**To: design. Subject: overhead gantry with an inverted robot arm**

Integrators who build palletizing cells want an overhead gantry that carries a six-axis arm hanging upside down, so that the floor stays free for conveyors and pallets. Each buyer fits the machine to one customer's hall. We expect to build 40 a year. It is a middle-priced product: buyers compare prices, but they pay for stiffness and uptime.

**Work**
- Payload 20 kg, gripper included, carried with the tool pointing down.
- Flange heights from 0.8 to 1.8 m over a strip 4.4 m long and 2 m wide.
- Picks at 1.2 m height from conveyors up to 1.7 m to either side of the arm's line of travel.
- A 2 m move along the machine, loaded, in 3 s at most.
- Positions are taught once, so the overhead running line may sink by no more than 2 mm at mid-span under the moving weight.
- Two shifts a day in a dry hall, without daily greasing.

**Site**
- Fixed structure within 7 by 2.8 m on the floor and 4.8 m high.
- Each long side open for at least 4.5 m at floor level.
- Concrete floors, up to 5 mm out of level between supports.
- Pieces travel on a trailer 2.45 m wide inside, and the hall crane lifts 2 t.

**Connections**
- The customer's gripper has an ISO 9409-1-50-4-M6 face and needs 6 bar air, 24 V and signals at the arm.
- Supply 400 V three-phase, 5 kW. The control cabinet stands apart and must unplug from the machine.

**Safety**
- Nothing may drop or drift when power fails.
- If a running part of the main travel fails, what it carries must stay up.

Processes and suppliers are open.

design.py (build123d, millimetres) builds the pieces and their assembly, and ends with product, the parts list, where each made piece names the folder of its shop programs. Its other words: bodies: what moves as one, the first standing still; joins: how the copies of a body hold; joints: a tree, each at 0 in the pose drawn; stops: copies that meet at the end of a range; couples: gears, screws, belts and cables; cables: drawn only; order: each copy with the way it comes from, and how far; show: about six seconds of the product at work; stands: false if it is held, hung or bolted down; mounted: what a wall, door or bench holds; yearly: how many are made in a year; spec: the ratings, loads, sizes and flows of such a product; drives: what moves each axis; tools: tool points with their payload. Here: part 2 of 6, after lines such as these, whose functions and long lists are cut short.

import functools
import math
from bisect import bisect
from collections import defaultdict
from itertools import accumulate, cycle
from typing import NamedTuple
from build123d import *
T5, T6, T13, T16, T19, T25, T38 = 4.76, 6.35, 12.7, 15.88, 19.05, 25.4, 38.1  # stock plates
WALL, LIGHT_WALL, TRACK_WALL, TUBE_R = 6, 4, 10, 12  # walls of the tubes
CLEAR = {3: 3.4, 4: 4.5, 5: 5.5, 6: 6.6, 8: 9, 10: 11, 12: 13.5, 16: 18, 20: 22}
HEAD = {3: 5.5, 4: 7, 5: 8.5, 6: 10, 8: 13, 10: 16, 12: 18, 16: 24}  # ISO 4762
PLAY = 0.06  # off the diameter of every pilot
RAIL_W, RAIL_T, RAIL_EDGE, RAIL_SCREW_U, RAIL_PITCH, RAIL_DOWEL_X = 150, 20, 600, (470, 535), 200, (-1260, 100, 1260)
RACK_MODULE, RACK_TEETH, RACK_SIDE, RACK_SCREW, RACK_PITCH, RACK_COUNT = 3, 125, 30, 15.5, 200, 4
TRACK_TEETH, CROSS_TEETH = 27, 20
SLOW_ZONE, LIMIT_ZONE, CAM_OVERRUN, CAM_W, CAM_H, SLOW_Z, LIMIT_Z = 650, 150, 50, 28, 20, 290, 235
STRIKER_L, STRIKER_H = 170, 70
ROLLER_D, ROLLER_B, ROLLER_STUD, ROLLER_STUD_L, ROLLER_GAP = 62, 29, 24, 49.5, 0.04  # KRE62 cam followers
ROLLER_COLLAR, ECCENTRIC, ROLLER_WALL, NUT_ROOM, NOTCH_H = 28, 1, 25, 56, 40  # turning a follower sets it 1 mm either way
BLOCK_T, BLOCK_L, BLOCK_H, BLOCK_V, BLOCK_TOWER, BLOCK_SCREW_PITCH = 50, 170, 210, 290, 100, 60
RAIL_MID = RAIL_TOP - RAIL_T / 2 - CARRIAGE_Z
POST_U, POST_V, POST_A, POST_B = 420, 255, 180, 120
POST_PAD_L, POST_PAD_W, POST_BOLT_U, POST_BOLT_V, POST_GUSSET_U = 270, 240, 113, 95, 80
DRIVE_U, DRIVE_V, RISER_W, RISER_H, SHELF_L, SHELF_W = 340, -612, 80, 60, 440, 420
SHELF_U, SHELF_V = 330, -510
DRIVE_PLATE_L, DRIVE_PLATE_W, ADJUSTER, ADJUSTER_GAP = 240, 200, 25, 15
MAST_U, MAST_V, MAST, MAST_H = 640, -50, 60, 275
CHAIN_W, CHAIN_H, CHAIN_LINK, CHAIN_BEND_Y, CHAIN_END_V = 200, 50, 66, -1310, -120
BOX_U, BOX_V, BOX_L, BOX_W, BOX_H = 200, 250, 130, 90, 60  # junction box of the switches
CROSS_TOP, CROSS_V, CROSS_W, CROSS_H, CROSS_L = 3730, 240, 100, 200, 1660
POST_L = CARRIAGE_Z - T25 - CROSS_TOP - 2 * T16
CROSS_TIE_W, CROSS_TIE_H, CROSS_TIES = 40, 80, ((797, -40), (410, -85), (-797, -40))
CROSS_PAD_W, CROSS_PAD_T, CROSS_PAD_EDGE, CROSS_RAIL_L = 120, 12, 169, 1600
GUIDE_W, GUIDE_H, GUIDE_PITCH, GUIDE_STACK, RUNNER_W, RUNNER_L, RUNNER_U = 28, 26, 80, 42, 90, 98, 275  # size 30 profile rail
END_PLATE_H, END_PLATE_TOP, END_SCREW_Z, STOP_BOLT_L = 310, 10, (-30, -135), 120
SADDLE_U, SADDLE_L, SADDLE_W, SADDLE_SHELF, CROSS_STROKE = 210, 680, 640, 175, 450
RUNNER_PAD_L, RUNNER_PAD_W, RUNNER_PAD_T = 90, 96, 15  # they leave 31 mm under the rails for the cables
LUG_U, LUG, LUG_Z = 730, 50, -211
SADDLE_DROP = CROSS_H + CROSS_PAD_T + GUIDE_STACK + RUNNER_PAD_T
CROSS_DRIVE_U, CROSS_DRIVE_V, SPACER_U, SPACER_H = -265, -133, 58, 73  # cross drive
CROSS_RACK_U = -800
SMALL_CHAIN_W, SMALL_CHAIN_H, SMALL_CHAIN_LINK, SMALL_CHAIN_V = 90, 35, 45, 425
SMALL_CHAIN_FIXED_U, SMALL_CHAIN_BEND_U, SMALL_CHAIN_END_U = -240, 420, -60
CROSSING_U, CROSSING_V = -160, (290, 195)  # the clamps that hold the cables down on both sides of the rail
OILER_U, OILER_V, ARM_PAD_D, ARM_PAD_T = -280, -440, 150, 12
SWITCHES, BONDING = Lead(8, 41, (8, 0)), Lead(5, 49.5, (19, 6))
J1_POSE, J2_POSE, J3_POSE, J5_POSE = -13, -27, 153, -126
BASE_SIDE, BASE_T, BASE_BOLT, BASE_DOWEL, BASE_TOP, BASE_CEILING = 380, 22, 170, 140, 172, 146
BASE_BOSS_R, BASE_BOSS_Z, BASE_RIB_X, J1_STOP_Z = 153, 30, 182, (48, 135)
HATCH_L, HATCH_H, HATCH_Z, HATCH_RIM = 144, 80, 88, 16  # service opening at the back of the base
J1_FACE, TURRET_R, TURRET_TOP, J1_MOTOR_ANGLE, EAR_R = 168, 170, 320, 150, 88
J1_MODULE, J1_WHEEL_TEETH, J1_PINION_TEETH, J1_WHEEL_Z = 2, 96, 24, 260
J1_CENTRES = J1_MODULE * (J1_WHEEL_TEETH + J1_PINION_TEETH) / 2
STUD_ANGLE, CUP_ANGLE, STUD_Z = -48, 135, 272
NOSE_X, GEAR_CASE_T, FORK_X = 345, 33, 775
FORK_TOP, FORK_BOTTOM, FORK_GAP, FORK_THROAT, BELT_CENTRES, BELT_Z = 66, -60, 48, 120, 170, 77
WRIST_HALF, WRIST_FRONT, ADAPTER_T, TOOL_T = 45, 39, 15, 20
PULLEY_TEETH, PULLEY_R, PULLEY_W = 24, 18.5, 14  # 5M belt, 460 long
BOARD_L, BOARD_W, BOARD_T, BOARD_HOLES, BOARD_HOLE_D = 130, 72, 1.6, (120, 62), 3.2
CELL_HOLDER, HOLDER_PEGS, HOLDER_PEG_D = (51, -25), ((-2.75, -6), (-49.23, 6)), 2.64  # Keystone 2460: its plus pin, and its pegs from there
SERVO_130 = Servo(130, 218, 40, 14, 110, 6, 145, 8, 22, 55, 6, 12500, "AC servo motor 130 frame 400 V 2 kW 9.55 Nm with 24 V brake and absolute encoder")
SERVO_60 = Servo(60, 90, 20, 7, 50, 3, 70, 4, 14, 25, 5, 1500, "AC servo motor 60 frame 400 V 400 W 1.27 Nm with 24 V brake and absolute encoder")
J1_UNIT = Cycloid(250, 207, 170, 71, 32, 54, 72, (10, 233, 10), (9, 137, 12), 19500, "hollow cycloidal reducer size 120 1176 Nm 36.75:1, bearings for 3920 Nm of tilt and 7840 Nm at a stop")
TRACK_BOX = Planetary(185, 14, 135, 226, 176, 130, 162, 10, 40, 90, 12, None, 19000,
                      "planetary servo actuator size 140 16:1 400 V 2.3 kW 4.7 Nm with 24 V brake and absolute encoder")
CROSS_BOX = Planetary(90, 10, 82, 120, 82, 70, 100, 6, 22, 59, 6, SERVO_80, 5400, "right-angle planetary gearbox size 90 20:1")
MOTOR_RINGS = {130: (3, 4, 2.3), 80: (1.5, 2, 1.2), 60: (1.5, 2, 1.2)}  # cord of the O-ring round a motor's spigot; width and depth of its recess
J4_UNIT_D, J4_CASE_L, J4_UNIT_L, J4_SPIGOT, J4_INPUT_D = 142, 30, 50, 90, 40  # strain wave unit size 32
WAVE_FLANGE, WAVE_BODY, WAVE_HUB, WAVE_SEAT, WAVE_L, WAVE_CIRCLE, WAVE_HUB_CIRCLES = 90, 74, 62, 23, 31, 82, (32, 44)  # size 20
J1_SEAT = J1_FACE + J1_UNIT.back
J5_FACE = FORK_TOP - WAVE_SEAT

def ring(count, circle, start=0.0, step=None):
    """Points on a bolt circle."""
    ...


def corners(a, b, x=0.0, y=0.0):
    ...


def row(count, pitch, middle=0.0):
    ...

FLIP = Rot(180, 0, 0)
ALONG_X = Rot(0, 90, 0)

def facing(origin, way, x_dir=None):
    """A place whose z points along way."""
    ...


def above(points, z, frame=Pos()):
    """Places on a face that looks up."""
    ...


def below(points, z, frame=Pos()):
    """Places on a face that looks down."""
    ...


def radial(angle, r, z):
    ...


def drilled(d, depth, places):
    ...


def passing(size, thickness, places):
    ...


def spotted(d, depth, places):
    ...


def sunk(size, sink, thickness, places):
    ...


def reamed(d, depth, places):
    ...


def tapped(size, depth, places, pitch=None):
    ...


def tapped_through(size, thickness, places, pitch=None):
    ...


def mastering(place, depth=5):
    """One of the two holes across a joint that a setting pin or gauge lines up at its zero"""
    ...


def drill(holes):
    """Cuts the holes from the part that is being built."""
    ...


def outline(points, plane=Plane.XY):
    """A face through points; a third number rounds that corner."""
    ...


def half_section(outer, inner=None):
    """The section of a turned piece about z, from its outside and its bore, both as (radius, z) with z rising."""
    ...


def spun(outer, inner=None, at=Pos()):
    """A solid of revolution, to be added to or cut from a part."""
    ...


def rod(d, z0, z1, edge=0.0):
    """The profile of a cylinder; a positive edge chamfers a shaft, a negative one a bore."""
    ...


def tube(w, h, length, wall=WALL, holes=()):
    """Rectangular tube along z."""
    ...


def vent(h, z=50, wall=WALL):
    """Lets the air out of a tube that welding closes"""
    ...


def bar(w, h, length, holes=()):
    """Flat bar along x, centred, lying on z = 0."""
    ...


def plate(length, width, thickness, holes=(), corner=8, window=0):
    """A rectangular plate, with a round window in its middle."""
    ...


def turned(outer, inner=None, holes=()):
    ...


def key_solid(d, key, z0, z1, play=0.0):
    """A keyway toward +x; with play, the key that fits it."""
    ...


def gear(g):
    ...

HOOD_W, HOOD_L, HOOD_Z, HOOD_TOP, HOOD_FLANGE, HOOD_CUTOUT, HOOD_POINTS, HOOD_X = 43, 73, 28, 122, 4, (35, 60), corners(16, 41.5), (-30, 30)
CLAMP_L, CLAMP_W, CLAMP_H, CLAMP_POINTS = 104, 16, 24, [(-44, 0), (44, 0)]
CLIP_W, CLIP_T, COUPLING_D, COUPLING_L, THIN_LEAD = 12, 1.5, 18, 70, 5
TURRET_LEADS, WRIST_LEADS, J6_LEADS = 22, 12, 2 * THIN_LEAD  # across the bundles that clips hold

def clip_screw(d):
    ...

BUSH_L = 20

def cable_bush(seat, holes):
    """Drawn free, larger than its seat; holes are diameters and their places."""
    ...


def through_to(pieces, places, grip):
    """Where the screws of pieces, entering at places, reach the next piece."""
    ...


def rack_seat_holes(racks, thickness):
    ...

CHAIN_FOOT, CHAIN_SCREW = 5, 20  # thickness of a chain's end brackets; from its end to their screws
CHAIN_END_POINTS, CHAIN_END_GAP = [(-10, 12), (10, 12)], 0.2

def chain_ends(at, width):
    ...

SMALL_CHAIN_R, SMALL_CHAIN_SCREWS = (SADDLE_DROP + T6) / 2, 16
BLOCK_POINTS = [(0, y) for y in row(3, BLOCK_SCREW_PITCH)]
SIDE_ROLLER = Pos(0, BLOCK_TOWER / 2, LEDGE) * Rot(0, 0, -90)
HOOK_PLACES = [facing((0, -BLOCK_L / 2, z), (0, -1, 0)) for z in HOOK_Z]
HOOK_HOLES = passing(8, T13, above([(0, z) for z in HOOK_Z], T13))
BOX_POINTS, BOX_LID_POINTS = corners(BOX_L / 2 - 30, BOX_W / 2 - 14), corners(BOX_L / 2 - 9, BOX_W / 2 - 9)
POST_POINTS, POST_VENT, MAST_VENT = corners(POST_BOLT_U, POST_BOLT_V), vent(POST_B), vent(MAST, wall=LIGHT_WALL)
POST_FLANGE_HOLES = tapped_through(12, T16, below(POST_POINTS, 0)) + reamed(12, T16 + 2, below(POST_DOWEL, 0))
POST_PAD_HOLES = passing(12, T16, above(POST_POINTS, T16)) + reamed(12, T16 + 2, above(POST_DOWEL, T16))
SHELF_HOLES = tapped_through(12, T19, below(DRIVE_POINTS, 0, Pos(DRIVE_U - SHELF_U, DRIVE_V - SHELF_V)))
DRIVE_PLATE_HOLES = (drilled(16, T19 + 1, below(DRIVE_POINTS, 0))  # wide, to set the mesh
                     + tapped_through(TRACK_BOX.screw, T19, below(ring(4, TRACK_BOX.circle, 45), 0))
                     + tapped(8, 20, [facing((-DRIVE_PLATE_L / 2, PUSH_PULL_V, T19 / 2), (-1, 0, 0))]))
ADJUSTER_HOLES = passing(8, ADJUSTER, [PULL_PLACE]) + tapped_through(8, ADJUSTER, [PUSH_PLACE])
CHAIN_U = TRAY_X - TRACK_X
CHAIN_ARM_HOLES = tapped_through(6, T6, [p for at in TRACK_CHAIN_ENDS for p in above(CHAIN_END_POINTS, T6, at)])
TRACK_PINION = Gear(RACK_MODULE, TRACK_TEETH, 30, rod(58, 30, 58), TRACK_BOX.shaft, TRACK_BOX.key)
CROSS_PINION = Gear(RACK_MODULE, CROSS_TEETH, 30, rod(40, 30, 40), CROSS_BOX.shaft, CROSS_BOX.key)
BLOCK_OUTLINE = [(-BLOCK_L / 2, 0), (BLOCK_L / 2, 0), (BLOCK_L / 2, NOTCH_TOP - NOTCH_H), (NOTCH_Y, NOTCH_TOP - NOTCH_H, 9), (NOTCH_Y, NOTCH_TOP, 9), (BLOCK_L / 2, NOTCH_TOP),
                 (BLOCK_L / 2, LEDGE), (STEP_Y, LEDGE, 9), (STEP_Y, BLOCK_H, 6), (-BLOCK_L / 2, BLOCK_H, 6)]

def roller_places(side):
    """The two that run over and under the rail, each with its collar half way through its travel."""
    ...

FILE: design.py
def block_holes(side):
    collars = [at * Pos(ECCENTRIC, 0) for at in (SIDE_ROLLER, *roller_places(side))]
    return (tapped(12, 22, below(BLOCK_POINTS, 0)) + tapped(8, 16, HOOK_PLACES) + reamed(ROLLER_COLLAR, ROLLER_WALL + 2, collars)
            + spotted(NUT_ROOM, BLOCK_T - ROLLER_WALL, [at * Pos(0, 0, -BLOCK_T) * FLIP for at in collars[1:]]))


def make_right_roller_block():
    with BuildPart() as part:
        extrude(outline(BLOCK_OUTLINE, Plane.YZ), BLOCK_T / 2, both=True)
        drill(block_holes(1))
    return part.part


def make_left_roller_block():
    with BuildPart() as part:
        add(make_right_roller_block())
        mirror(about=Plane.YZ, mode=Mode.REPLACE)
    return part.part


def make_cam_follower():
    with BuildPart() as part:
        revolve(half_section([(ROLLER_STUD / 2, -ROLLER_STUD_L), (ROLLER_STUD / 2, 0), (19, 0), (19, 1), *rod(ROLLER_D, 1, ROLLER_B + 1, 1)]), Axis.Z)
        add(spun(rod(ROLLER_COLLAR - PLAY, -22, 0), at=Pos(ECCENTRIC, 0)))
    return part.part


FOLLOWER_NUT_H = 14


def make_follower_nut():
    with BuildPart() as part:
        with BuildSketch():
            RegularPolygon(18, 6, major_radius=False)
            Circle(ROLLER_STUD / 2, mode=Mode.SUBTRACT)
        extrude(amount=FOLLOWER_NUT_H)
    return part.part


def make_catch_hook():
    """Its finger passes 3 mm over the rail, and on the tray's side it carries the lug of a proximity switch."""
    half, finger, flag = BLOCK_T / 2, RAIL_MID + RAIL_T / 2 + 3, SLOW_Z + LUG / 2 + 2
    with BuildPart() as part:
        extrude(outline([(-half, 15, 5), (half, 15, 5), (half, BLOCK_H, 30), (0, flag, 5), (-half, flag, 5), (-half, finger + 45, 8),
                         (-half - 40, finger + 25, 5), (-half - 40, finger, 3), (-half, finger, 3)]), T13)
        drill(HOOK_HOLES)
    return part.part


def make_striker():
    return plate(STRIKER_L, STRIKER_H, T13)


def make_post():
    return tube(POST_A, POST_B, POST_L, holes=POST_VENT)


def make_post_flange():
    return plate(POST_PAD_L, POST_PAD_W, T16, POST_FLANGE_HOLES)


def make_riser():
    return tube(RISER_W, RISER_H, SHELF_L, LIGHT_WALL)


def make_drive_shelf():
    with BuildPart() as part:
        with BuildSketch():
            RectangleRounded(SHELF_L, SHELF_W, 10)
            with Locations((DRIVE_U - SHELF_U, DRIVE_V - SHELF_V)):
                Circle(55, mode=Mode.SUBTRACT)
        extrude(amount=T19)
        drill(SHELF_HOLES)
    return part.part


def make_drive_plate():
    return plate(DRIVE_PLATE_L, DRIVE_PLATE_W, T19, DRIVE_PLATE_HOLES, window=TRACK_BOX.pilot)


def make_adjuster_block():
    return bar(ADJUSTER, ADJUSTER, 80, ADJUSTER_HOLES)


def make_track_pinion():
    return gear(TRACK_PINION)


def make_cross_pinion():
    return gear(CROSS_PINION)


def end_washer(d, size):
    with BuildPart() as part:
        with BuildSketch():
            Circle(d / 2)
            Circle(CLEAR[size] / 2, mode=Mode.SUBTRACT)
        extrude(amount=T5)
    return part.part


def make_track_pinion_washer():
    return end_washer(54, 12)


def make_cross_pinion_washer():
    return end_washer(32, 8)


def make_chain_mast():
    return tube(MAST, MAST, MAST_H, LIGHT_WALL, MAST_VENT)


def make_chain_arm():
    u0, u1, u2, v0, v1 = MAST_U - 32, CHAIN_U - 125, CHAIN_U + 125, CHAIN_END_V - 70, MAST_V + 60
    with BuildPart() as part:
        extrude(outline([(u0, MAST_V - 40, 6), (u1, MAST_V - 40, 20), (u1, v0, 6), (u2, v0, 6), (u2, v1, 6), (u0, v1, 6)]), T6)
        drill(CHAIN_ARM_HOLES)
    return part.part


BOX_FLOOR, GLAND_Z = 6, 40
TERMINALS_IN_BOX, TERMINAL_POINTS = Pos(0, 0, BOX_FLOOR), [(-22, 0), (22, 0)]
BOARD_POINTS = corners(BOARD_HOLES[0] / 2, BOARD_HOLES[1] / 2)
BOX_THREADS = tapped(4, 12, above(BOX_LID_POINTS, BOX_H)) + tapped(4, BOX_FLOOR, above(TERMINAL_POINTS, 0, TERMINALS_IN_BOX))
BOX_GLANDS = ([(facing((BOX_L / 2, v, GLAND_Z), (1, 0, 0)), d) for v, d in ((-20, SWITCHES.d), (1, THIN_LEAD), (20, THIN_LEAD))]
              + [(facing((-BOX_L / 2, v, GLAND_Z), (-1, 0, 0)), THIN_LEAD) for v in (-12, 12)])


def make_junction_box():
    with BuildPart() as part:
        with BuildSketch():
            RectangleRounded(BOX_L, BOX_W, 8)
        extrude(amount=BOX_H)
        with BuildSketch(Plane.XY.offset(BOX_FLOOR)):
            RectangleRounded(BOX_L - 6, BOX_W - 6, 5)
            with Locations(*BOX_LID_POINTS):
                Circle(7, mode=Mode.SUBTRACT)
        extrude(amount=BOX_H, mode=Mode.SUBTRACT)
        add([spun(rod(d + 11, 0, 20), at=at) for at, d in BOX_GLANDS])
        add([spun(rod(d + 1, -4, 21), at=at) for at, d in BOX_GLANDS], mode=Mode.SUBTRACT)
        drill(BOX_THREADS + passing(5, BOX_FLOOR, above(BOX_POINTS, BOX_FLOOR)))
    return part.part


def make_junction_lid():
    return plate(BOX_L, BOX_W, 4, passing(4, 4, above(BOX_LID_POINTS, 4)))


TERMINAL_FOOT, TERMINAL_H = 7, 28


def make_terminal_block():
    """Eight ways, for the 24 V and the four signals of the switches."""
    with BuildPart() as part:
        Box(54, 24, TERMINAL_FOOT, align=(Align.CENTER, Align.CENTER, Align.MIN))
        Box(34, 24, TERMINAL_H, align=(Align.CENTER, Align.CENTER, Align.MIN))
        drill(passing(4, TERMINAL_FOOT, above(TERMINAL_POINTS, TERMINAL_FOOT)) + spotted(4, 5, above([(x, y) for x in row(4, 8) for y in (-6, 6)], TERMINAL_H)))
    return part.part


def make_brake_board():
    with BuildPart() as part:
        with BuildSketch():
            Rectangle(BOARD_L, BOARD_W)
            with Locations(*BOARD_POINTS):
                Circle(BOARD_HOLE_D / 2, mode=Mode.SUBTRACT)
            with Locations(CELL_HOLDER), Locations(*HOLDER_PEGS):
                Circle(HOLDER_PEG_D / 2, mode=Mode.SUBTRACT)
        extrude(amount=BOARD_T)
    return part.part


# ================================================================ cross slide
CROSS_BEAM_L = CROSS_L - 2 * T13
CROSS_TIE_L, CROSS_TIE_VENT = 2 * CROSS_V - CROSS_W, vent(CROSS_TIE_H, wall=LIGHT_WALL)
LUG_HOLES = tapped_through(18, T13, below([(0, 0)], 0), 1)
CROSS_PAD_V = CROSS_PAD_EDGE + CROSS_PAD_W / 2
CROSS_RACK_V = CROSS_DRIVE_V - RACK_MODULE * CROSS_TEETH / 2  # pitch line
GUIDE_PLACES, GUIDE_SINK = below([(x, 0) for x in row(20, GUIDE_PITCH)], 0), 12
GUIDE_ON_PAD, CROSS_RACK_ON_PAD = Pos(0, CROSS_PAD_V - CROSS_V, -GUIDE_H), Pos(CROSS_RACK_U, CROSS_PAD_V + CROSS_RACK_V, -RACK_SIDE)
CROSS_PAD_HOLES = tapped_through(8, CROSS_PAD_T, through_to([GUIDE_ON_PAD], GUIDE_PLACES, GUIDE_H)) + rack_seat_holes([CROSS_RACK_ON_PAD], CROSS_PAD_T)
STOP_Z = -SADDLE_DROP - T25 / 2
CROSS_LID_HOLES = tapped_through(12, T13, above([(0, z + CROSS_H / 2) for z in END_SCREW_Z], T13))
END_PLATE_MID = END_PLATE_TOP - END_PLATE_H / 2
END_PLATE_HOLES = (passing(12, T16, above([(0, z - END_PLATE_MID) for z in END_SCREW_Z], T16))
                   + tapped_through(12, T16, above([(0, STOP_Z - END_PLATE_MID)], T16)))
CHAIN_TONGUE_V, CHAIN_TONGUE_L = 335, 270
CHAIN_TONGUE_POINTS = [(0, SMALL_CHAIN_V - CHAIN_TONGUE_V + v) for v in (-SMALL_CHAIN_SCREWS, SMALL_CHAIN_SCREWS)]
CHAIN_TONGUE_HOLES = tapped_through(6, T6, above(CHAIN_TONGUE_POINTS, T6))
RUNNER_POINTS = corners(26, 36)
RUNNER_THREADS = tapped(10, 15, below(RUNNER_POINTS, 0))
RUNNER_CENTRES, RUNNER_PAD_HOLES = corners(RUNNER_U, CROSS_V), passing(10, RUNNER_PAD_T, below(RUNNER_POINTS, 0))
CROSSING_CLAMPS = [Pos(CROSSING_U, v) for v in CROSSING_V]
SPACER_L, SPACER_W, SPACER_V, SPACER_SCREW = 80, 20, -110, 25
SPACER_POINTS = corners(SPACER_U, SPACER_SCREW, 0, SPACER_V - CROSS_DRIVE_V)
SPACER_HOLES = passing(8, SPACER_H, above([(-SPACER_SCREW, 0), (SPACER_SCREW, 0)], SPACER_H))
CROSS_PLATE_HOLES = (drilled(10.5, T13 + 1, above(SPACER_POINTS, T13))  # wide, to set the mesh
                     + tapped_through(CROSS_BOX.screw, T13, above(ring(4, CROSS_BOX.circle, 45), T13)))
CROSS_CHAIN_ENDS = chain_ends(Pos(SMALL_CHAIN_END_U + CHAIN_SCREW, SMALL_CHAIN_V), SMALL_CHAIN_W)
BASE_POINTS, BASE_DOWEL_POINTS = corners(BASE_BOLT, BASE_BOLT), [(BASE_DOWEL, -BASE_BOLT), (-BASE_DOWEL, BASE_BOLT)]
SADDLE_SINK = 11
SADDLE_HOLES = (sunk(10, SADDLE_SINK, T25, [at for u, v in RUNNER_CENTRES for at in below(RUNNER_POINTS, 0, Pos(u, v))])
                + tapped_through(16, T25, below(BASE_POINTS, 0)) + tapped(8, 18, above(SPACER_POINTS, T25, Pos(CROSS_DRIVE_U, CROSS_DRIVE_V)))
                + tapped(6, 12, [p for at in CROSS_CHAIN_ENDS for p in above(CHAIN_END_POINTS, T25, at)])
                + tapped(5, 13, [p for at in CROSSING_CLAMPS for p in above(CLAMP_POINTS, T25, at)])
                + tapped_through(12, T25, above([(OILER_U, OILER_V)], T25)))
SADDLE_CLAMPS = above(corners(250, 40), T25)  # to hold it on the machine
SADDLE_HOLES += passing(8, T25, SADDLE_CLAMPS)
ARM_PAD_HOLES = passing(16, ARM_PAD_T, below([(0, 0)], 0)) + reamed(12, ARM_PAD_T + 2, below([(BASE_DOWEL - BASE_BOLT, 0)], 0))


def make_cross_beam():
    return tube(CROSS_W, CROSS_H, CROSS_BEAM_L)


def make_cross_beam_lid():
    return plate(CROSS_W, CROSS_H, T13, CROSS_LID_HOLES, corner=TUBE_R)


def make_cross_tie():
    return tube(CROSS_TIE_W, CROSS_TIE_H, CROSS_TIE_L, LIGHT_WALL, CROSS_TIE_VENT)


def make_post_pad():
    return plate(POST_PAD_L, POST_PAD_W, T16, POST_PAD_HOLES)


def make_cross_rail_pad():
    return bar(CROSS_PAD_W, CROSS_PAD_T, CROSS_RAIL_L, CROSS_PAD_HOLES)


def make_switch_lug():
    return plate(LUG, LUG, T13, LUG_HOLES, corner=3)


def make_end_plate():
    return plate(CROSS_W, END_PLATE_H, T16, END_PLATE_HOLES, corner=4)


def make_chain_tongue():
    return plate(70, CHAIN_TONGUE_L, T6, CHAIN_TONGUE_HOLES)


def guide_section(play):
    """Across a profile rail, its crown at the bottom."""
    w, waist = GUIDE_W / 2 + play, GUIDE_W / 2 - 4 + play
    half = [(w - 3, -play), (w, 3), (w, 7), (waist, 11), (waist, 15), (w, 19), (w, GUIDE_H)]
    return outline([*half, *[(-y, z) for y, z in half[::-1]]], Plane.YZ)


def make_cross_rail():
    with BuildPart() as part:
        extrude(guide_section(0), CROSS_RAIL_L / 2, both=True)
        drill(spotted(14, GUIDE_SINK, GUIDE_PLACES) + passing(8, GUIDE_H, GUIDE_PLACES))
    return part.part


def make_runner_block():
    low = (Align.CENTER, Align.CENTER, Align.MIN)
    with BuildPart() as part:
        Box(72, RUNNER_W, 16, align=low)
        with Locations((0, 0, 1)):
            Box(RUNNER_L, 60, 35, align=low)
        extrude(Pos(0, 0, GUIDE_STACK - GUIDE_H) * guide_section(0.04), RUNNER_L, both=True, mode=Mode.SUBTRACT)
        drill(RUNNER_THREADS)
    return part.part


def make_saddle():
    u, v, tab = SADDLE_L / 2, SADDLE_W / 2, 35
    with BuildPart() as part:
        with BuildSketch():
            add(outline([(-u, -v, 10), (OILER_U - tab, -v, 10), (OILER_U - tab, OILER_V - tab, 25), (OILER_U + tab, OILER_V - tab, 25), (OILER_U + tab, -v, 25),
                         (u, -v, 10), (u, v + SADDLE_SHELF, 10), (-u, v + SADDLE_SHELF, 10)]))
            Circle(68, mode=Mode.SUBTRACT)
            with Locations((CROSS_DRIVE_U, CROSS_DRIVE_V)):
                Circle(21, mode=Mode.SUBTRACT)
            with Locations((0, v + 10)):
                SlotOverall(SADDLE_L - 120, 60, mode=Mode.SUBTRACT)
        extrude(amount=T25)
        drill(SADDLE_HOLES)
    return part.part


def make_runner_pad():
    return plate(RUNNER_PAD_L, RUNNER_PAD_W, RUNNER_PAD_T, RUNNER_PAD_HOLES, corner=4)


def make_arm_pad():
    with BuildPart() as part:
        with BuildSketch():
            Circle(ARM_PAD_D / 2)
        extrude(amount=ARM_PAD_T)
        drill(ARM_PAD_HOLES)
    return part.part


def make_drive_spacer():
    return bar(SPACER_W, SPACER_H, SPACER_L, SPACER_HOLES)


def make_cross_drive_plate():
    with BuildPart() as part:
        with BuildSketch():
            with Locations((0, 8)):
                RectangleRounded(2 * SPACER_U + 28, 112, 8)
            Circle(CROSS_BOX.pilot / 2, mode=Mode.SUBTRACT)
        extrude(amount=T13)
        drill(CROSS_PLATE_HOLES)
    return part.part


STOP_CAP_L, STOP_CAP_THREAD = 38, 12


def make_stop_cap():
    return turned(rod(30, 0, STOP_CAP_L, 1.5), holes=spotted(12, STOP_CAP_THREAD, above([(0, 0)], STOP_CAP_L)))


STEM_L, CUP_L = 78, 95


def make_grease_stem():
    return turned([(6, -10), (6, 0), (12, 0), (12, 35), (24, 55), (24, STEM_L)], [(2, -10), (2, STEM_L - 12), (12, STEM_L - 12), (12, STEM_L)])


def make_grease_cup():
    return turned([(12, -10), (12, 0), (24, 0), (30, 12), (30, CUP_L - 8), (24, CUP_L)], [(4, -10), (4, 6), (27, 14), (27, CUP_L - 10), (18, CUP_L - 6), (18, CUP_L)])


def make_lubricator_drive():
    return turned([(18, -6), (18, 0), *rod(54, 0, 78, 2)])


def make_grease_cup_lid():
    """Its spring and piston, which press on the grease, are left off"""
    return turned([(18, -6), (18, 0), *rod(44, 0, 6, 1)])


ELBOW_REACH, ELBOW_BRANCH = 52, 30


def make_grease_elbow():
    with BuildPart() as part:
        revolve(half_section([(6, -9), (6, 0), (13, 0), (13, ELBOW_REACH + 16)]), Axis.Z)
        add(spun(rod(24, 0, ELBOW_BRANCH), at=Pos(0, 0, ELBOW_REACH) * ALONG_X))
        drill(spotted(12, 12, [Pos(ELBOW_BRANCH, 0, ELBOW_REACH) * ALONG_X]))
        drill(drilled(4, ELBOW_BRANCH, [Pos(ELBOW_BRANCH, 0, ELBOW_REACH) * ALONG_X]) + drilled(4, ELBOW_REACH + 9, below([(0, 0)], -9)))
    return part.part


# ================================================================ bought drives
def socket_places(s):
    """Power and encoder sockets, on the motor's +x side."""
    return [Pos(s.side / 2, 0, -f * s.body) * ALONG_X for f in (0.62, 0.89)]


SOCKET_D, SOCKET_L, PLUG_L = 23, 16, 52  # M23 connectors


def make_servo_housing(s):
    """Flange on z = 0, shaft toward +z."""
    journal, scallop = s.shaft / 2 + 1.53, s.side / 5
    with BuildPart() as part:
        with BuildSketch():
            RectangleRounded(s.side, s.side, s.side / 12)
        extrude(amount=-s.flange)
        with BuildSketch(Plane.XY.offset(-s.flange)):
            Rectangle(s.side, s.side)
            with Locations(*ring(4, s.circle - HEAD[s.screw] - 3 + 2 * scallop, 45)):
                Circle(scallop, mode=Mode.SUBTRACT)
        extrude(amount=s.flange - s.body)
        revolve(half_section(rod(s.pilot - PLAY, 0, s.spigot)), Axis.Z)
        if s.side > 60:
            add([spun(rod(SOCKET_D, -1, SOCKET_L), at=at) for at in socket_places(s)])
        rooms = [(0.4 * s.side, -1), (0.4 * s.side, -0.74), (journal, -0.74), (journal, -0.66), (0.43 * s.side, -0.66), (0.43 * s.side, -0.14), (journal, -0.14)]
        revolve(half_section([(r, f * s.body) for r, f in rooms] + [(journal, s.spigot)]), Axis.Z, mode=Mode.SUBTRACT)
        drill(passing(s.screw, s.flange, above(ring(4, s.circle, 45), 0)))
    return part.part


def make_servo_stator(s):
    return turned(rod(0.86 * s.side, -0.64 * s.body, -0.16 * s.body), rod(0.5 * s.side, -0.64 * s.body, -0.16 * s.body))


def make_servo_rotor(s):
    journal, core, front, back = s.shaft / 2 + 1.5, 0.25 * s.side - 0.4, -0.14 * s.body - 0.05, -0.66 * s.body + 0.05
    with BuildPart() as part:
        revolve(half_section([(4, -s.body - s.cap / 2), (4, -s.body + 1), (journal, -s.body + 1), (journal, back), (core, back), (core, front), (journal, front),
                              (journal, s.spigot), (s.shaft / 2 - 0.01, s.spigot), (s.shaft / 2 - 0.01, s.reach - 0.5), (s.shaft / 2 - 0.5, s.reach)]), Axis.Z)
        add(key_solid(s.shaft, s.key, 0.3 * s.reach, s.reach - 1.5, 0.04))
    return part.part


def make_servo_brake(s):
    return turned(rod(0.8 * s.side, -0.97 * s.body, -0.74 * s.body), rod(s.shaft + 3.4, -0.97 * s.body, -0.74 * s.body))


def make_servo_encoder(s):
    with BuildPart() as part:
        with BuildSketch(Plane.XY.offset(-s.body)) as sketch:
            Rectangle(0.86 * s.side, 0.86 * s.side)
            chamfer(sketch.vertices(), 0.24 * s.side)
        extrude(amount=-s.cap, taper=8)
        drill(spotted(8.4, s.cap / 2 + 1, above([(0, 0)], -s.body)))
    return part.part


def make_servo_seal(s):
    cord = MOTOR_RINGS[s.side][0]
    with BuildPart() as part:
        Torus((s.pilot + cord) / 2, cord / 2)
    return part.part


def make_motor_plug():
    return turned([(14, 4), (14, 24), (12, 24), (12, PLUG_L - 10), (8, PLUG_L)], [(SOCKET_D / 2, 4), (SOCKET_D / 2, SOCKET_L + 1), (6.5, SOCKET_L + 1), (6.5, PLUG_L)])


def carrier_places(u):
    return below(ring(*u.carrier_screws[:2], 20), 0)


def carrier_dowel(u):
    """Between two of the screws."""
    return ring(1, u.carrier_screws[1], 20 + 180 / u.carrier_screws[0])


def case_places(u):
    return below(ring(*u.case_screws[:2], 180 / u.case_screws[0]), u.front)


CORD = 3  # of the O-rings on the cycloidal reducers
CARRIER_DOWEL, J1_BLEED = 8, ring(1, 104, 80)  # the grease of J1 rises through its carrier to a bleed plug, the highest point as the arm hangs


def make_cycloid_case(u):
    """The output face lies on z = 0, the input side toward +z."""
    r, seat = u.body / 2 - PLAY / 2, u.carrier / 2 + 0.04
    groove = [(r, u.back + 5), (r - 0.8 * CORD, u.back + 5), (r - 0.8 * CORD, u.back + 9.1), (r, u.back + 9.1)]
    return turned([(r, 6), (r, u.front), (u.flange / 2, u.front), (u.flange / 2, u.back), (r, u.back), *groove, (r, u.length - 1), (r - 1, u.length)],
                  [(seat + 5, 6), (seat + 5, 14), (seat, 14), (seat, 28), (seat - 8, 28), (seat - 8, u.length - 18), (seat, u.length - 18), (seat, u.length)],
                  passing(u.case_screws[2], u.back - u.front, case_places(u)))


def carrier_threads(u):
    return tapped(u.carrier_screws[2], 2 * u.carrier_screws[2], carrier_places(u))


def sun_radius(u):
    return u.bore / 2 + 3 if u is J1_UNIT else u.bore / 3


def crank_points(u):
    return ring(3, 0.8 * u.carrier if u is J1_UNIT else 0.56 * u.carrier)


def make_cycloid_carrier(u):
    r = u.carrier / 2 - PLAY / 2
    with BuildPart() as part:
        revolve(half_section([(r - 1, 0), (r, 1), (r, 27.96), (r - 8, 27.96), (r - 8, u.length - 17.96), (r, u.length - 17.96), (r, u.length)]), Axis.Z)
        revolve(half_section(rod(u.bore if u is J1_UNIT else 2 * sun_radius(u) + 2, 0, u.length)), Axis.Z, mode=Mode.SUBTRACT)
        drill(drilled(8, u.length, below(J1_BLEED, 0)) if u is J1_UNIT else spotted(u.carrier / 7, 5, below(crank_points(u), 0)))
        drill(carrier_threads(u) + reamed(CARRIER_DOWEL, 11, below(carrier_dowel(u), 0)))
    return part.part


def make_cycloid_seal(u):
    """The lip is drawn free, inside the carrier's diameter."""
    r = u.carrier / 2
    return turned(rod(u.carrier + 10.08, 6.5, 14), [(r + 1.5, 6.5), (r - 0.6, 9), (r - 0.6, 11), (r + 1.5, 14)])


def make_cycloid_spur(u):
    """One of the three gears on the eccentric shafts, at its pitch circle."""
    r = math.hypot(*crank_points(u)[0]) - sun_radius(u) - 0.3
    return turned([(r / 3, 0), (r / 3, 1), (r, 1), (r, 9), (r / 3, 9), (r / 3, 10)])


def sleeve_threads(s, motor_z):
    """For the set screw, opposite the key."""
    return tapped(6, 10, [radial(180, s.shaft / 2 + 8, motor_z - s.spigot - 15)])


def make_cycloid_input(u, s, motor_z):
    """The input pinion, on a sleeve that takes the motor's shaft; it slides in between the three spurs."""
    start, end = motor_z - s.reach - 2, motor_z - s.spigot - 3
    stem = [(sun_radius(u) - 1, u.length - 2), (sun_radius(u), u.length - 1)]
    with BuildPart() as part:
        revolve(half_section([*stem, (sun_radius(u), max(start - 8, u.length + 11)), (s.shaft / 2 + 8, max(start - 8, u.length + 11)), (s.shaft / 2 + 8, end)]), Axis.Z)
        add([spun(rod(s.shaft, start, end)), key_solid(s.shaft, s.key, start, end)], mode=Mode.SUBTRACT)
        drill(sleeve_threads(s, motor_z))
    return part.part


SUN_TOP, SUN_SPIGOT, CABLE_TUBE_D = J1_WHEEL_Z - J1_FACE, 64, 56
SUN_THREADS = tapped(5, 9, above(ring(6, 96), SUN_TOP))


def make_j1_sun():
    u, r = J1_UNIT, sun_radius(J1_UNIT)
    return turned([(u.bore / 2 - 0.04, u.length - 18), (u.bore / 2 - 0.04, u.length + 0.05), (r, u.length + 0.05), (r, SUN_TOP - 9), (55, SUN_TOP - 9), (55, SUN_TOP),
                   (SUN_SPIGOT / 2 - PLAY / 2, SUN_TOP), (SUN_SPIGOT / 2 - PLAY / 2, SUN_TOP + 4)], rod(CABLE_TUBE_D + 2, u.length - 18, SUN_TOP + 4), SUN_THREADS)


def make_o_ring(u):
    with BuildPart() as part:
        Torus(u.body / 2 - 0.4 * CORD, CORD / 2)
    return part.part


# The cross gearbox turns a right angle behind its planet stages, so that its motor passes under the pads of the posts.
BEVEL_Z, BEVEL_REACH, BEVEL_STEM, BEVEL_COLLAR = -122, 75, 10, 50
CROSS_INPUT = facing((0, -BEVEL_REACH, BEVEL_Z), (0, 1, 0), (0, 0, 1))


def gearbox_threads(g):
    return tapped(g.motor.screw, 2 * g.motor.screw + 2, below(ring(4, g.motor.circle, 45), 0, CROSS_INPUT))


COLLAR = {TRACK_BOX: 33, CROSS_BOX: 20}  # from the flange to the shaft's shoulder
END_SCREW = {TRACK_BOX: 12, CROSS_BOX: 8}


def gear_end(g):
    """Where the planet stages end."""
    return -g.length * (0.6 if g.motor else 0.42)

def gearbox_shell(g, room):
    """Flange on z = 0, shaft toward +z; room is the hollow behind the planet stages."""
    r, back, deep, neck = g.body / 2, -g.length, 0.125 * g.length, g.shaft / 2 + 5.04
    waist = [(0.86 * r, back + deep), (0.86 * r, 0.66 * back), (r, 0.63 * back), (r, 0.5 * back), (0.94 * r, 0.49 * back), (0.94 * r, 0.42 * back), (r, 0.41 * back)]
    with BuildPart() as part:
        revolve(half_section([*waist, (r, -g.flange_t), (g.pilot / 2 - PLAY / 2, -g.flange_t), (g.pilot / 2 - PLAY / 2, 8)]), Axis.Z)
        with BuildSketch():
            Circle(g.flange / 2) if g is TRACK_BOX else RectangleRounded(g.flange, g.flange, 6)
        extrude(amount=-g.flange_t)
        with BuildSketch(Plane.XY.offset(back)):
            RectangleRounded(g.adapter, g.adapter, g.adapter / 12)
        extrude(amount=deep)
        revolve(half_section([*room, (0.75 * r, gear_end(g)), (0.75 * r, 0.25 * back), (neck, 0.25 * back), (neck, 8)]), Axis.Z, mode=Mode.SUBTRACT)
        drill(passing(g.screw, g.flange_t, above(ring(4, g.circle, 45), 0)))
    return part.part


def make_gearbox_case(g):
    m, stem, sleeve = g.motor, BEVEL_STEM + 0.04, g.motor.shaft / 2 + 9.04
    with BuildPart() as part:
        add(gearbox_shell(g, [(stem, -g.length), (stem, gear_end(g))]))
        with BuildSketch(Plane(CROSS_INPUT)):
            RectangleRounded(g.adapter, g.adapter, g.adapter / 12)
        extrude(amount=BEVEL_REACH + g.adapter / 2)
        revolve(half_section(rod(2 * stem, BEVEL_Z - 2 * BEVEL_STEM, gear_end(g))), Axis.Z, mode=Mode.SUBTRACT)
        add(spun([(m.pilot / 2, 0), (m.pilot / 2, m.spigot + 2), (sleeve, m.spigot + 2), (sleeve, BEVEL_COLLAR), (sleeve + 5, BEVEL_COLLAR), (sleeve + 5, BEVEL_COLLAR + 4.08),
                  (stem - 2, BEVEL_COLLAR + 4.08), (stem - 2, BEVEL_REACH)], at=CROSS_INPUT), mode=Mode.SUBTRACT)
        drill(gearbox_threads(g))
    return part.part


ACTUATOR_ROOM, ACTUATOR_SHAFT, ACTUATOR_CORE, ACTUATOR_STACK, ACTUATOR_BRAKE, ACTUATOR_FLOOR = 106, 30, 58, (-165, -105), (-194, -170), -220
ACTUATOR_SOCKETS = [facing((-TRACK_BOX.adapter / 2, y, 14 - TRACK_BOX.length), (-1, 0, 0)) for y in (-25, 25)]


def make_track_actuator_case():
    """The motor lies in the waist, and the encoder and the sockets in the square end"""
    end, r, journal = gear_end(TRACK_BOX), ACTUATOR_ROOM / 2, ACTUATOR_SHAFT / 2 + 0.04
    with BuildPart() as part:
        add(gearbox_shell(TRACK_BOX, [(r, ACTUATOR_FLOOR), (r, end - 5), (journal, end - 5), (journal, end)]))
        add([spun(rod(SOCKET_D, -1, SOCKET_L), at=at) for at in ACTUATOR_SOCKETS])
        revolve(half_section(rod(60, -TRACK_BOX.length - 14, 2 - TRACK_BOX.length, 2)), Axis.Z)
    return part.part


def make_track_actuator_stator():
    return turned(rod(ACTUATOR_ROOM, *ACTUATOR_STACK), rod(ACTUATOR_CORE + 1, *ACTUATOR_STACK))


def make_track_actuator_rotor():
    end, r, core, (back, front) = gear_end(TRACK_BOX) + 0.04, ACTUATOR_SHAFT / 2, ACTUATOR_CORE / 2, ACTUATOR_STACK
    return turned([(4, ACTUATOR_FLOOR + 8), (4, ACTUATOR_BRAKE[0]), (r, ACTUATOR_BRAKE[0]), (r, back), (core, back), (core, front), (r, front), (r, end), (r + 8, end), (r + 8, end + 4)])


def make_track_actuator_brake():
    return turned(rod(ACTUATOR_ROOM, *ACTUATOR_BRAKE), rod(ACTUATOR_SHAFT + 0.4, *ACTUATOR_BRAKE))


def make_track_actuator_encoder():
    return turned(rod(48, ACTUATOR_FLOOR, ACTUATOR_FLOOR + 20), holes=spotted(8.4, 13, above([(0, 0)], ACTUATOR_FLOOR + 20)))


def output_threads(g):
    return tapped(END_SCREW[g], 2.5 * END_SCREW[g], above([(0, 0)], g.reach))


def make_gearbox_output(g):
    r, back, neck, shaft = 0.375 * g.body - 0.5, gear_end(g) + 4.08, g.shaft / 2 + 5, g.shaft / 2 - 0.01
    stem = [(BEVEL_STEM, BEVEL_Z - 2 * BEVEL_STEM + 0.04), (BEVEL_STEM, back)] if g.motor else []
    with BuildPart() as part:
        revolve(half_section([*stem, (r, back), (r, -0.25 * g.length - 0.04), (neck, -0.25 * g.length - 0.04), (neck, COLLAR[g]), (shaft, COLLAR[g]),
                              (shaft, g.reach - 1), (shaft - 1, g.reach)]), Axis.Z)
        add(key_solid(g.shaft, g.key, COLLAR[g] + 3, g.reach - 3, 0.04))
        drill(output_threads(g))
    return part.part


def make_gearbox_input(g):
    """From the motor's flange along z."""
    m, r, collar, tip = g.motor, g.motor.shaft / 2 + 9, BEVEL_COLLAR + 0.04, BEVEL_STEM - 2
    with BuildPart() as part:
        revolve(half_section([(r, m.spigot + 3), (r, collar), (r + 5, collar), (r + 5, collar + 4), (tip, collar + 4), (tip, BEVEL_REACH - BEVEL_STEM - 0.5)]), Axis.Z)
        add([spun(rod(m.shaft, 0, m.reach + 1)), key_solid(m.shaft, m.key, 0, m.reach + 1)], mode=Mode.SUBTRACT)
    return part.part


J4_CASE_POINTS, J4_OUTPUT_POINTS, J4_DOWEL = ring(5, 128, 35, 27.5) + ring(5, 128, 215, 27.5), ring(12, 132), ring(1, 132, 195)
J4_CASE_THREADS, J4_OUTPUT_THREADS = tapped(6, 16, below(J4_CASE_POINTS, 0)), tapped(5, 13, above(J4_OUTPUT_POINTS, J4_UNIT_L))
LINER_D, J4_INPUT_L = 30, 19


def make_j4_case():
    r = J4_UNIT_D / 2 - PLAY / 2
    return turned(rod(2 * r, 0, J4_CASE_L, 0.5), [(J4_INPUT_D / 2 + 2.04, 0), (J4_INPUT_D / 2 + 2.04, 10), (42, 10), (42, 20), (58, 20), (58, 26), (54, 26), (54, J4_CASE_L)], J4_CASE_THREADS)


def make_j4_output():
    """With the liner that shields the cables from the fast input."""
    r, top = J4_UNIT_D / 2, J4_UNIT_L
    return turned([(LINER_D / 2, -GEAR_CASE_T), (LINER_D / 2, 34), (40, 34), (40, 10.5), (41.9, 10.5), (41.9, 20.04), (57.96, 20.04), (57.96, 25.96), (53.96, 25.96),
                   (53.96, J4_CASE_L + 0.3), (r, J4_CASE_L + 0.3), (r, top), (J4_SPIGOT / 2 - PLAY / 2, top), (J4_SPIGOT / 2 - PLAY / 2, top + 4)],
                  rod(LINER_D - 3, -GEAR_CASE_T, top + 4), J4_OUTPUT_THREADS + reamed(5, 7, above(J4_DOWEL, top)))


def make_j4_wave_generator():
    r = J4_INPUT_D / 2
    with BuildPart() as part:
        revolve(half_section([(r - 0.01, -J4_INPUT_L), (r - 0.01, -1), (r + 2, -1), (r + 2, 10.04), (39.7, 10.04), (39.7, 24), (r, 24), (r, 33.96)]), Axis.Z)
        add(key_solid(J4_INPUT_D, 4, 1 - J4_INPUT_L, -3, 0.04))
        revolve(half_section(rod(LINER_D + 2, -J4_INPUT_L, 34)), Axis.Z, mode=Mode.SUBTRACT)
    return part.part


WAVE_POINTS, WAVE_SPIGOT, WAVE_RECESS = ring(8, WAVE_CIRCLE, 22.5), 68, 20
# The output face has two rings of blind threads and a dowel hole; the wrist takes the inner ring, the tool flange the outer one.
WAVE_INNER_POINTS, WAVE_OUTER_POINTS, WAVE_DOWEL = ring(8, WAVE_HUB_CIRCLES[0]), ring(8, WAVE_HUB_CIRCLES[1], 22.5), [(-26, 0)]
WAVE_THREADS = tapped(5, 11, below(WAVE_INNER_POINTS, 0)) + tapped(4, 10, below(WAVE_OUTER_POINTS, 0))


def make_wave_case():
    """The output face lies on z = 0, the input side toward +z."""
    r, hub, spigot = WAVE_BODY / 2 - PLAY / 2, WAVE_HUB / 2 + 0.02, WAVE_SPIGOT / 2 - PLAY / 2
    return turned([(r - 1, 4), (r, 5), (r, WAVE_SEAT), (WAVE_FLANGE / 2, WAVE_SEAT), (WAVE_FLANGE / 2, WAVE_L), (spigot, WAVE_L), (spigot, WAVE_L + 2)],
                  [(hub, 4), (hub, 10), (hub - 3, 10), (hub - 3, 18), (hub, 18), (hub, WAVE_L + 2)], passing(4, WAVE_L - WAVE_SEAT, above(WAVE_POINTS, WAVE_L)))


def make_wave_output():
    r, top = WAVE_HUB / 2 - PLAY / 2, WAVE_L - 1
    with BuildPart() as part:
        revolve(half_section([(r - 0.5, 0), (r, 0.5), (r, 9.96), (r - 3, 9.96), (r - 3, 18.04), (r, 18.04), (r, top)]), Axis.Z)
        add([spun(rod(WAVE_RECESS, 0, 4)), spun([(24.54, 15), (24.54, 23), (13.04, 23), (13.04, top)])], mode=Mode.SUBTRACT)
        drill(WAVE_THREADS + reamed(4, 6, below(WAVE_DOWEL, 0)))
    return part.part


WAVE_GENERATOR = [(24.5, 15.04), (24.5, 22.96), (13, 22.96)]


def make_j5_wave_generator():
    s, shoulder = SERVO_60, BELT_Z - J5_FACE
    with BuildPart() as part:
        revolve(half_section([*WAVE_GENERATOR, (13, shoulder), (s.shaft / 2 - 0.01, shoulder), (s.shaft / 2 - 0.01, shoulder + PULLEY_W)]), Axis.Z)
        add(key_solid(s.shaft, s.key, shoulder + 1, shoulder + PULLEY_W - 1, 0.04))
    return part.part


def make_j6_wave_generator():
    s, top = SERVO_60, WAVE_L + ADAPTER_T - 5
    with BuildPart() as part:
        revolve(half_section([*WAVE_GENERATOR, (13, top)]), Axis.Z)
        add([spun(rod(s.shaft, top - s.reach + 4, top)), key_solid(s.shaft, s.key, top - s.reach + 4, top)], mode=Mode.SUBTRACT)
    return part.part


PULLEY_SET_SCREW = radial(180, PULLEY_R + 1, PULLEY_W / 2)
PULLEY_THREADS = tapped(4, PULLEY_R - 4, [PULLEY_SET_SCREW])


def make_pulley():
    """Flanged on one side; the two pulleys face each other, and guide the belt between them."""
    with BuildPart() as part:
        with BuildSketch():
            Circle(PULLEY_R)
            with PolarLocations(PULLEY_R - 0.6, PULLEY_TEETH):
                Circle(1.55, mode=Mode.SUBTRACT)
        extrude(amount=PULLEY_W)
        revolve(half_section(rod(2 * PULLEY_R + 5, 0, 2)), Axis.Z)
        add([spun(rod(SERVO_60.shaft, 0, PULLEY_W)), key_solid(SERVO_60.shaft, SERVO_60.key, 0, PULLEY_W)], mode=Mode.SUBTRACT)
        drill(PULLEY_THREADS)
    return part.part


def make_belt():
    with BuildPart() as part:
        with BuildSketch():
            SlotCenterToCenter(BELT_CENTRES, 2 * PULLEY_R + 3.6)
            SlotCenterToCenter(BELT_CENTRES, 2 * PULLEY_R, mode=Mode.SUBTRACT)
        extrude(amount=9)
    return part.part


J1_BEARING, WRIST_BEARING, TUBE_SEAL, LINER_SEAL = (75, 95, 10), (30, 42, 7), (CABLE_TUBE_D, 72, 8), (LINER_D, 42, 7)
J1_JOURNAL_D, WRIST_JOURNAL_D = J1_BEARING[0] + 0.015, WRIST_BEARING[0] + 0.01  # k6; each inner ring is pressed against a shoulder


def make_bearing_inner(bore, outside, width):
    land = bore / 2 + (outside - bore) * 0.16
    race = (bore + outside) / 4 + (outside - bore) * 0.12
    return turned([(land, 0), (land, 0.25 * width), (race, 0.25 * width), (race, 0.75 * width), (land, 0.75 * width), (land, width)], rod(bore, 0, width))


def make_bearing_outer(bore, outside, width):
    land = outside / 2 - (outside - bore) * 0.16
    race, a, b = (bore + outside) / 4 + (outside - bore) * 0.12 + 0.02, 0.25 * width - 0.02, 0.75 * width + 0.02
    return turned(rod(outside, 0, width), [(land, 0), (land, a), (race, a), (race, b), (land, b), (land, width)])


def shaft_seal(bore, outside, width):
    """Drawn free: its skin is larger than its seat, and its lip smaller than its shaft."""
    return turned(rod(outside + 0.3, 0, width), [(bore / 2 + 3, 0), (bore / 2 - 0.5, 2), (bore / 2 - 0.5, 4), (bore / 2 + 2, width)])


def make_tube_seal():
    return shaft_seal(*TUBE_SEAL)


def make_liner_seal():
    return shaft_seal(*LINER_SEAL)


# ================================================================ arm: base and J1
BASE_SPOT = BASE_CEILING + 2
BASE_BOSS_POINTS = ring(4, 2 * BASE_BOSS_R, 45)
BASE_RIB_FROM = BASE_T + 6
J1_STOP_PLACES = [radial(0, BASE_RIB_X, z) for z in J1_STOP_Z]
HATCH = facing((-BASE_RIB_X - T6, 0, HATCH_Z), (1, 0, 0), (0, 1, 0))
HATCH_POINTS = corners((HATCH_L + HATCH_RIM) / 2, (HATCH_H + HATCH_RIM) / 2)
J1_CARRIER_FRAME = Rot(0, 0, J1_POSE) * Pos(0, 0, BASE_SPOT)
J1_BLEED_PLACE = below(J1_BLEED, BASE_CEILING, Rot(0, 0, J1_POSE))[0]
# The stop bar lies in a groove of the base's rib, which takes the blow off its screws. It is mild steel, and bends to stop an arm that overruns at speed.
J1_STOP_L, J1_STOP_W, J1_STOP_T, J1_STOP_FROM, J1_GROOVE_FROM, J1_GROOVE_W, J1_GROOVE_R = 175, 24, 20, 30, 25, 24.1, 4.8
BASE_HOLES = (spotted(30, 6, above(BASE_POINTS, BASE_T + 5)) + passing(16, BASE_T, above(BASE_POINTS, BASE_T)) + reamed(12, BASE_T + 2, below(BASE_DOWEL_POINTS, 0))
              + spotted(22, 6, [J1_CARRIER_FRAME * at * Pos(0, 0, 6) for at in carrier_places(J1_UNIT)])
              + passing(12, J1_FACE - BASE_SPOT, [J1_CARRIER_FRAME * at for at in carrier_places(J1_UNIT)])
              + tapped(6, 13, below(BASE_BOSS_POINTS, BASE_BOSS_Z)) + tapped_through(10, 21, J1_STOP_PLACES[:1]) + tapped(10, 16, J1_STOP_PLACES[1:])
              + tapped(5, 11, below(HATCH_POINTS, T6, HATCH)) + reamed(CARRIER_DOWEL, 11, above(carrier_dowel(J1_UNIT), J1_FACE, Rot(0, 0, J1_POSE)))
              + tapped_through(12, J1_FACE - BASE_CEILING, [J1_BLEED_PLACE], 1.5) + mastering(radial(90, 162, BASE_TOP - 12), 6))
TUBE_FLANGE, TUBE_FLANGE_T = 80, 3
BASE_SEATS = [(CABLE_TUBE_D / 2, BASE_CEILING - 3), (CABLE_TUBE_D / 2, J1_FACE - TUBE_FLANGE_T), (TUBE_FLANGE / 2, J1_FACE - TUBE_FLANGE_T), (TUBE_FLANGE / 2, J1_FACE),
              (J1_UNIT.carrier / 2, J1_FACE), (J1_UNIT.carrier / 2, BASE_TOP - 1), (J1_UNIT.carrier / 2 + 1, BASE_TOP)]


def base_skin(stock=0.0):
    """The outside as it leaves the sand, with stock on its two faces."""
    with BuildPart() as part:
        with BuildSketch(Plane.XY.offset(-stock)):
            RectangleRounded(BASE_SIDE + 0.05 * stock, BASE_SIDE + 0.05 * stock, 22)
        extrude(amount=BASE_T + stock, taper=1.5)
        revolve(half_section([(185, BASE_T - 1), (178, BASE_T + 7, 12), (160.5, BASE_TOP - 4), (160.5 - 0.12 * (4 + stock), BASE_TOP + stock)]), Axis.Z)
        with BuildSketch(Plane.XY.offset(BASE_T - 1)):
            with Locations((168, 0)):
                RectangleRounded(42, 60, 4)
            with Locations((-156, 0)):
                RectangleRounded(64, HATCH_L + 2 * HATCH_RIM + 8, 6)
        extrude(amount=130, taper=1.2)
    return part.part


def base_room(stock=0.0):
    """The hollow for harness and board, between the bosses of the socket plate."""
    with BuildPart() as part:
        revolve(half_section([(168 + 0.125 * stock, -stock), (149.75, BASE_CEILING, 8), (20, BASE_CEILING)]), Axis.Z)
        for angle in range(45, 360, 90):
            loft([Rot(0, 0, angle) * outline([(r0, -w, w - 1), (r1, -w), (r1, w), (r0, w, w - 1)], Plane.XY.offset(z))
                  for r0, r1, w, z in ((BASE_BOSS_R - 12, 170, 12, BASE_BOSS_Z), (128, 156, 16, BASE_CEILING + 3))], mode=Mode.SUBTRACT)
    return part.part


def base_hatch():
    with BuildPart() as part:
        with BuildSketch(Plane(HATCH * Pos(0, 0, -10))):
            RectangleRounded(HATCH_L, HATCH_H, 6)
        extrude(amount=90)
    return part.part


def make_arm_base():
    with BuildPart() as part:
        add(base_skin())
        add([base_room(), base_hatch()], mode=Mode.SUBTRACT)
        revolve(half_section(BASE_SEATS), Axis.Z, mode=Mode.SUBTRACT)
        with Locations((-BASE_RIB_X, 0, BASE_RIB_FROM)):
            Box(20, 200, BASE_TOP, align=(Align.MAX, Align.CENTER, Align.MIN), mode=Mode.SUBTRACT)
        with BuildSketch(Plane.YZ.offset(BASE_RIB_X)):
            with Locations((0, J1_GROOVE_FROM)):
                RectangleRounded(J1_GROOVE_W, BASE_TOP, J1_GROOVE_R, align=(Align.CENTER, Align.MIN))
        extrude(amount=20, mode=Mode.SUBTRACT)
        drill(BASE_HOLES)
    return part.part


J1_STOP_HOLES = passing(10, J1_STOP_T, above([(J1_STOP_FROM + J1_STOP_L / 2 - z, 0) for z in J1_STOP_Z], J1_STOP_T))


def make_j1_stop():
    return bar(J1_STOP_W, J1_STOP_T, J1_STOP_L, J1_STOP_HOLES)


BASE_HEAVY, BASE_AIR, BASE_EARTH = below([(x, 0) for x in HOOD_X], 0), Pos(0, -57) * FLIP, Pos(-110, -25, T5) * Rot(0, 0, 45)
SOCKET_PLATE_HOLES = (tapped_through(4, T5, [p for at in BASE_HEAVY for p in above(HOOD_POINTS, 0, at)]) + tapped_through(12, T5, [BASE_AIR], 1.5)
                      + tapped_through(6, T5, [BASE_EARTH]))
BOARD_ON_COVER, BOARD_SPACER = Pos(0, 0, T6), 10
SERVICE_COVER_HOLES = passing(5, T6, above(HATCH_POINTS, T6)) + tapped_through(3, T6, above(BOARD_POINTS, 0, BOARD_ON_COVER))


def make_service_cover():
    """Board and cell come out with it; it carries nothing above 24 V."""
    return plate(HATCH_L + 2 * HATCH_RIM, HATCH_H + 2 * HATCH_RIM, T6, SERVICE_COVER_HOLES)


def make_socket_plate():
    with BuildPart() as part:
        with BuildSketch():
            Circle(BASE_BOSS_R + 10)
            with Locations(*BASE_BOSS_POINTS):
                Circle(CLEAR[6] / 2, mode=Mode.SUBTRACT)
            with Locations([(x, 0) for x in HOOD_X]):
                RectangleRounded(*HOOD_CUTOUT, 3, mode=Mode.SUBTRACT)
        extrude(amount=T5)
        drill(SOCKET_PLATE_HOLES)
    return part.part


def make_board_spacer():
    with BuildPart() as part:
        with BuildSketch():
            RegularPolygon(2.75, 6, major_radius=False)
        extrude(amount=BOARD_SPACER)
        revolve(half_section(rod(3, -4.5, 0)), Axis.Z)
        drill(spotted(3, 7, above([(0, 0)], BOARD_SPACER)))
    return part.part


def make_trunk_socket():
    with BuildPart() as part:
        revolve(half_section([(12.5, -9), (12.5, 0), (15, 0), (15, 26)]), Axis.Z)
        with BuildSketch():
            RegularPolygon(16, 6, major_radius=False)
        extrude(amount=6)
        revolve(half_section(rod(21, 12, 26)), Axis.Z, mode=Mode.SUBTRACT)
    return part.part


def make_socket_cap():
    return turned(rod(36, 12, 31, 1), holes=spotted(30, 15, below([(0, 0)], 12)))


CABLE_TUBE_L, CABLE_TUBE_BORE = TURRET_TOP - J1_FACE + TUBE_FLANGE_T, 50
CABLE_TUBE = ([(TUBE_FLANGE / 2 - 0.05, 0), (TUBE_FLANGE / 2 - 0.05, TUBE_FLANGE_T), (CABLE_TUBE_D / 2, TUBE_FLANGE_T), (CABLE_TUBE_D / 2, CABLE_TUBE_L - 3), (CABLE_TUBE_D / 2 - 1, CABLE_TUBE_L)],
              rod(CABLE_TUBE_BORE, 0, CABLE_TUBE_L, -1))
# What passes J1, and where in the tube: the conduit, then the power and encoder leads of J1 and J2.
GLAND_D, CONDUIT_D = 36, 24
J1_HARNESS = [(d, ring(1, 2 * r, angle)[0]) for d, r, angle in ((CONDUIT_D, 10.5, 225), (10, 17.5, 67), (7, 19, 110), (10, 17.5, 23), (7, 19, -20))]


def make_cable_tube():
    return turned(*CABLE_TUBE)


def make_harness_bush():
    """It grips the harness at the tube's fixed end, and takes its weight and twist off the sockets."""
    return cable_bush(CABLE_TUBE_BORE, J1_HARNESS)


def make_tube_liner():
    """Drawn free, larger than the tube's bore."""
    r, length = CABLE_TUBE_BORE / 2, CABLE_TUBE_L - BUSH_L - 5
    return turned([(r - 0.5, -length), (r + 0.2, 1 - length), (r + 0.2, 0), (r + 2, 0), (r + 2, 3)], [(r - 2, -length), (r - 2, -1), (r + 1, 3)])


TURRET_CLIP = Pos(-128, -62, TURRET_TOP)
J1_MOTOR = Rot(0, 0, J1_MOTOR_ANGLE) * Pos(J1_CENTRES, 0)
J1_CASE = Rot(0, 0, J1_MOTOR_ANGLE) * Pos(0, 0, J1_FACE)
TURRET_FLOOR, TURRET_DECK, TURRET_SPOT, TURRET_ROOM_R, J1_BEARING_Z, J1_SEAL_Z = 248, 298, 300, 156, 284, 299
SKIRT_POINTS, SHOULDER_POINTS, SHOULDER_DOWELS = ring(12, 272, 15), ring(6, 164, -65, 26), ring(2, 260, -20, 40)
STUD_PLACE = radial(STUD_ANGLE, TURRET_R - 3, STUD_Z)
CUP_PLACE = J1_MOTOR * radial(CUP_ANGLE - J1_MOTOR_ANGLE - 15, EAR_R - 3, STUD_Z)
J1_DRAIN = Rot(0, 0, 230) * Pos(130, 0, TURRET_TOP)  # the lowest point of the gear room as the arm hangs
TURRET_HOLES = (tapped(J1_UNIT.case_screws[2], 19, through_to([J1_CASE], case_places(J1_UNIT), J1_UNIT.back - J1_UNIT.front))
                + tapped(8, 16, below(SKIRT_POINTS, J1_SEAT)) + tapped(8, 14, above(ring(4, SERVO_130.circle, 45), TURRET_TOP, J1_MOTOR))
                + spotted(20, 6, below(SHOULDER_POINTS, TURRET_SPOT - 6)) + passing(12, 22, below(SHOULDER_POINTS, TURRET_DECK))
                + reamed(10, 13, above(SHOULDER_DOWELS, TURRET_TOP)) + tapped_through(12, TURRET_TOP - TURRET_DECK, [J1_DRAIN], 1.5)
                + spotted(46, 6, [STUD_PLACE * Pos(0, 0, 6)]) + tapped_through(12, 12, [STUD_PLACE])
                + spotted(28, 6, [CUP_PLACE * Pos(0, 0, 6)]) + tapped_through(12, 11, [CUP_PLACE]) + tapped(5, 10, [TURRET_CLIP * clip_screw(TURRET_LEADS)]))
J1_BEARING_BORE, WRIST_BEARING_BORE = J1_BEARING[1] + 0.02, WRIST_BEARING[1] + 0.02  # H7: the outer rings slide in, and are set in retaining compound
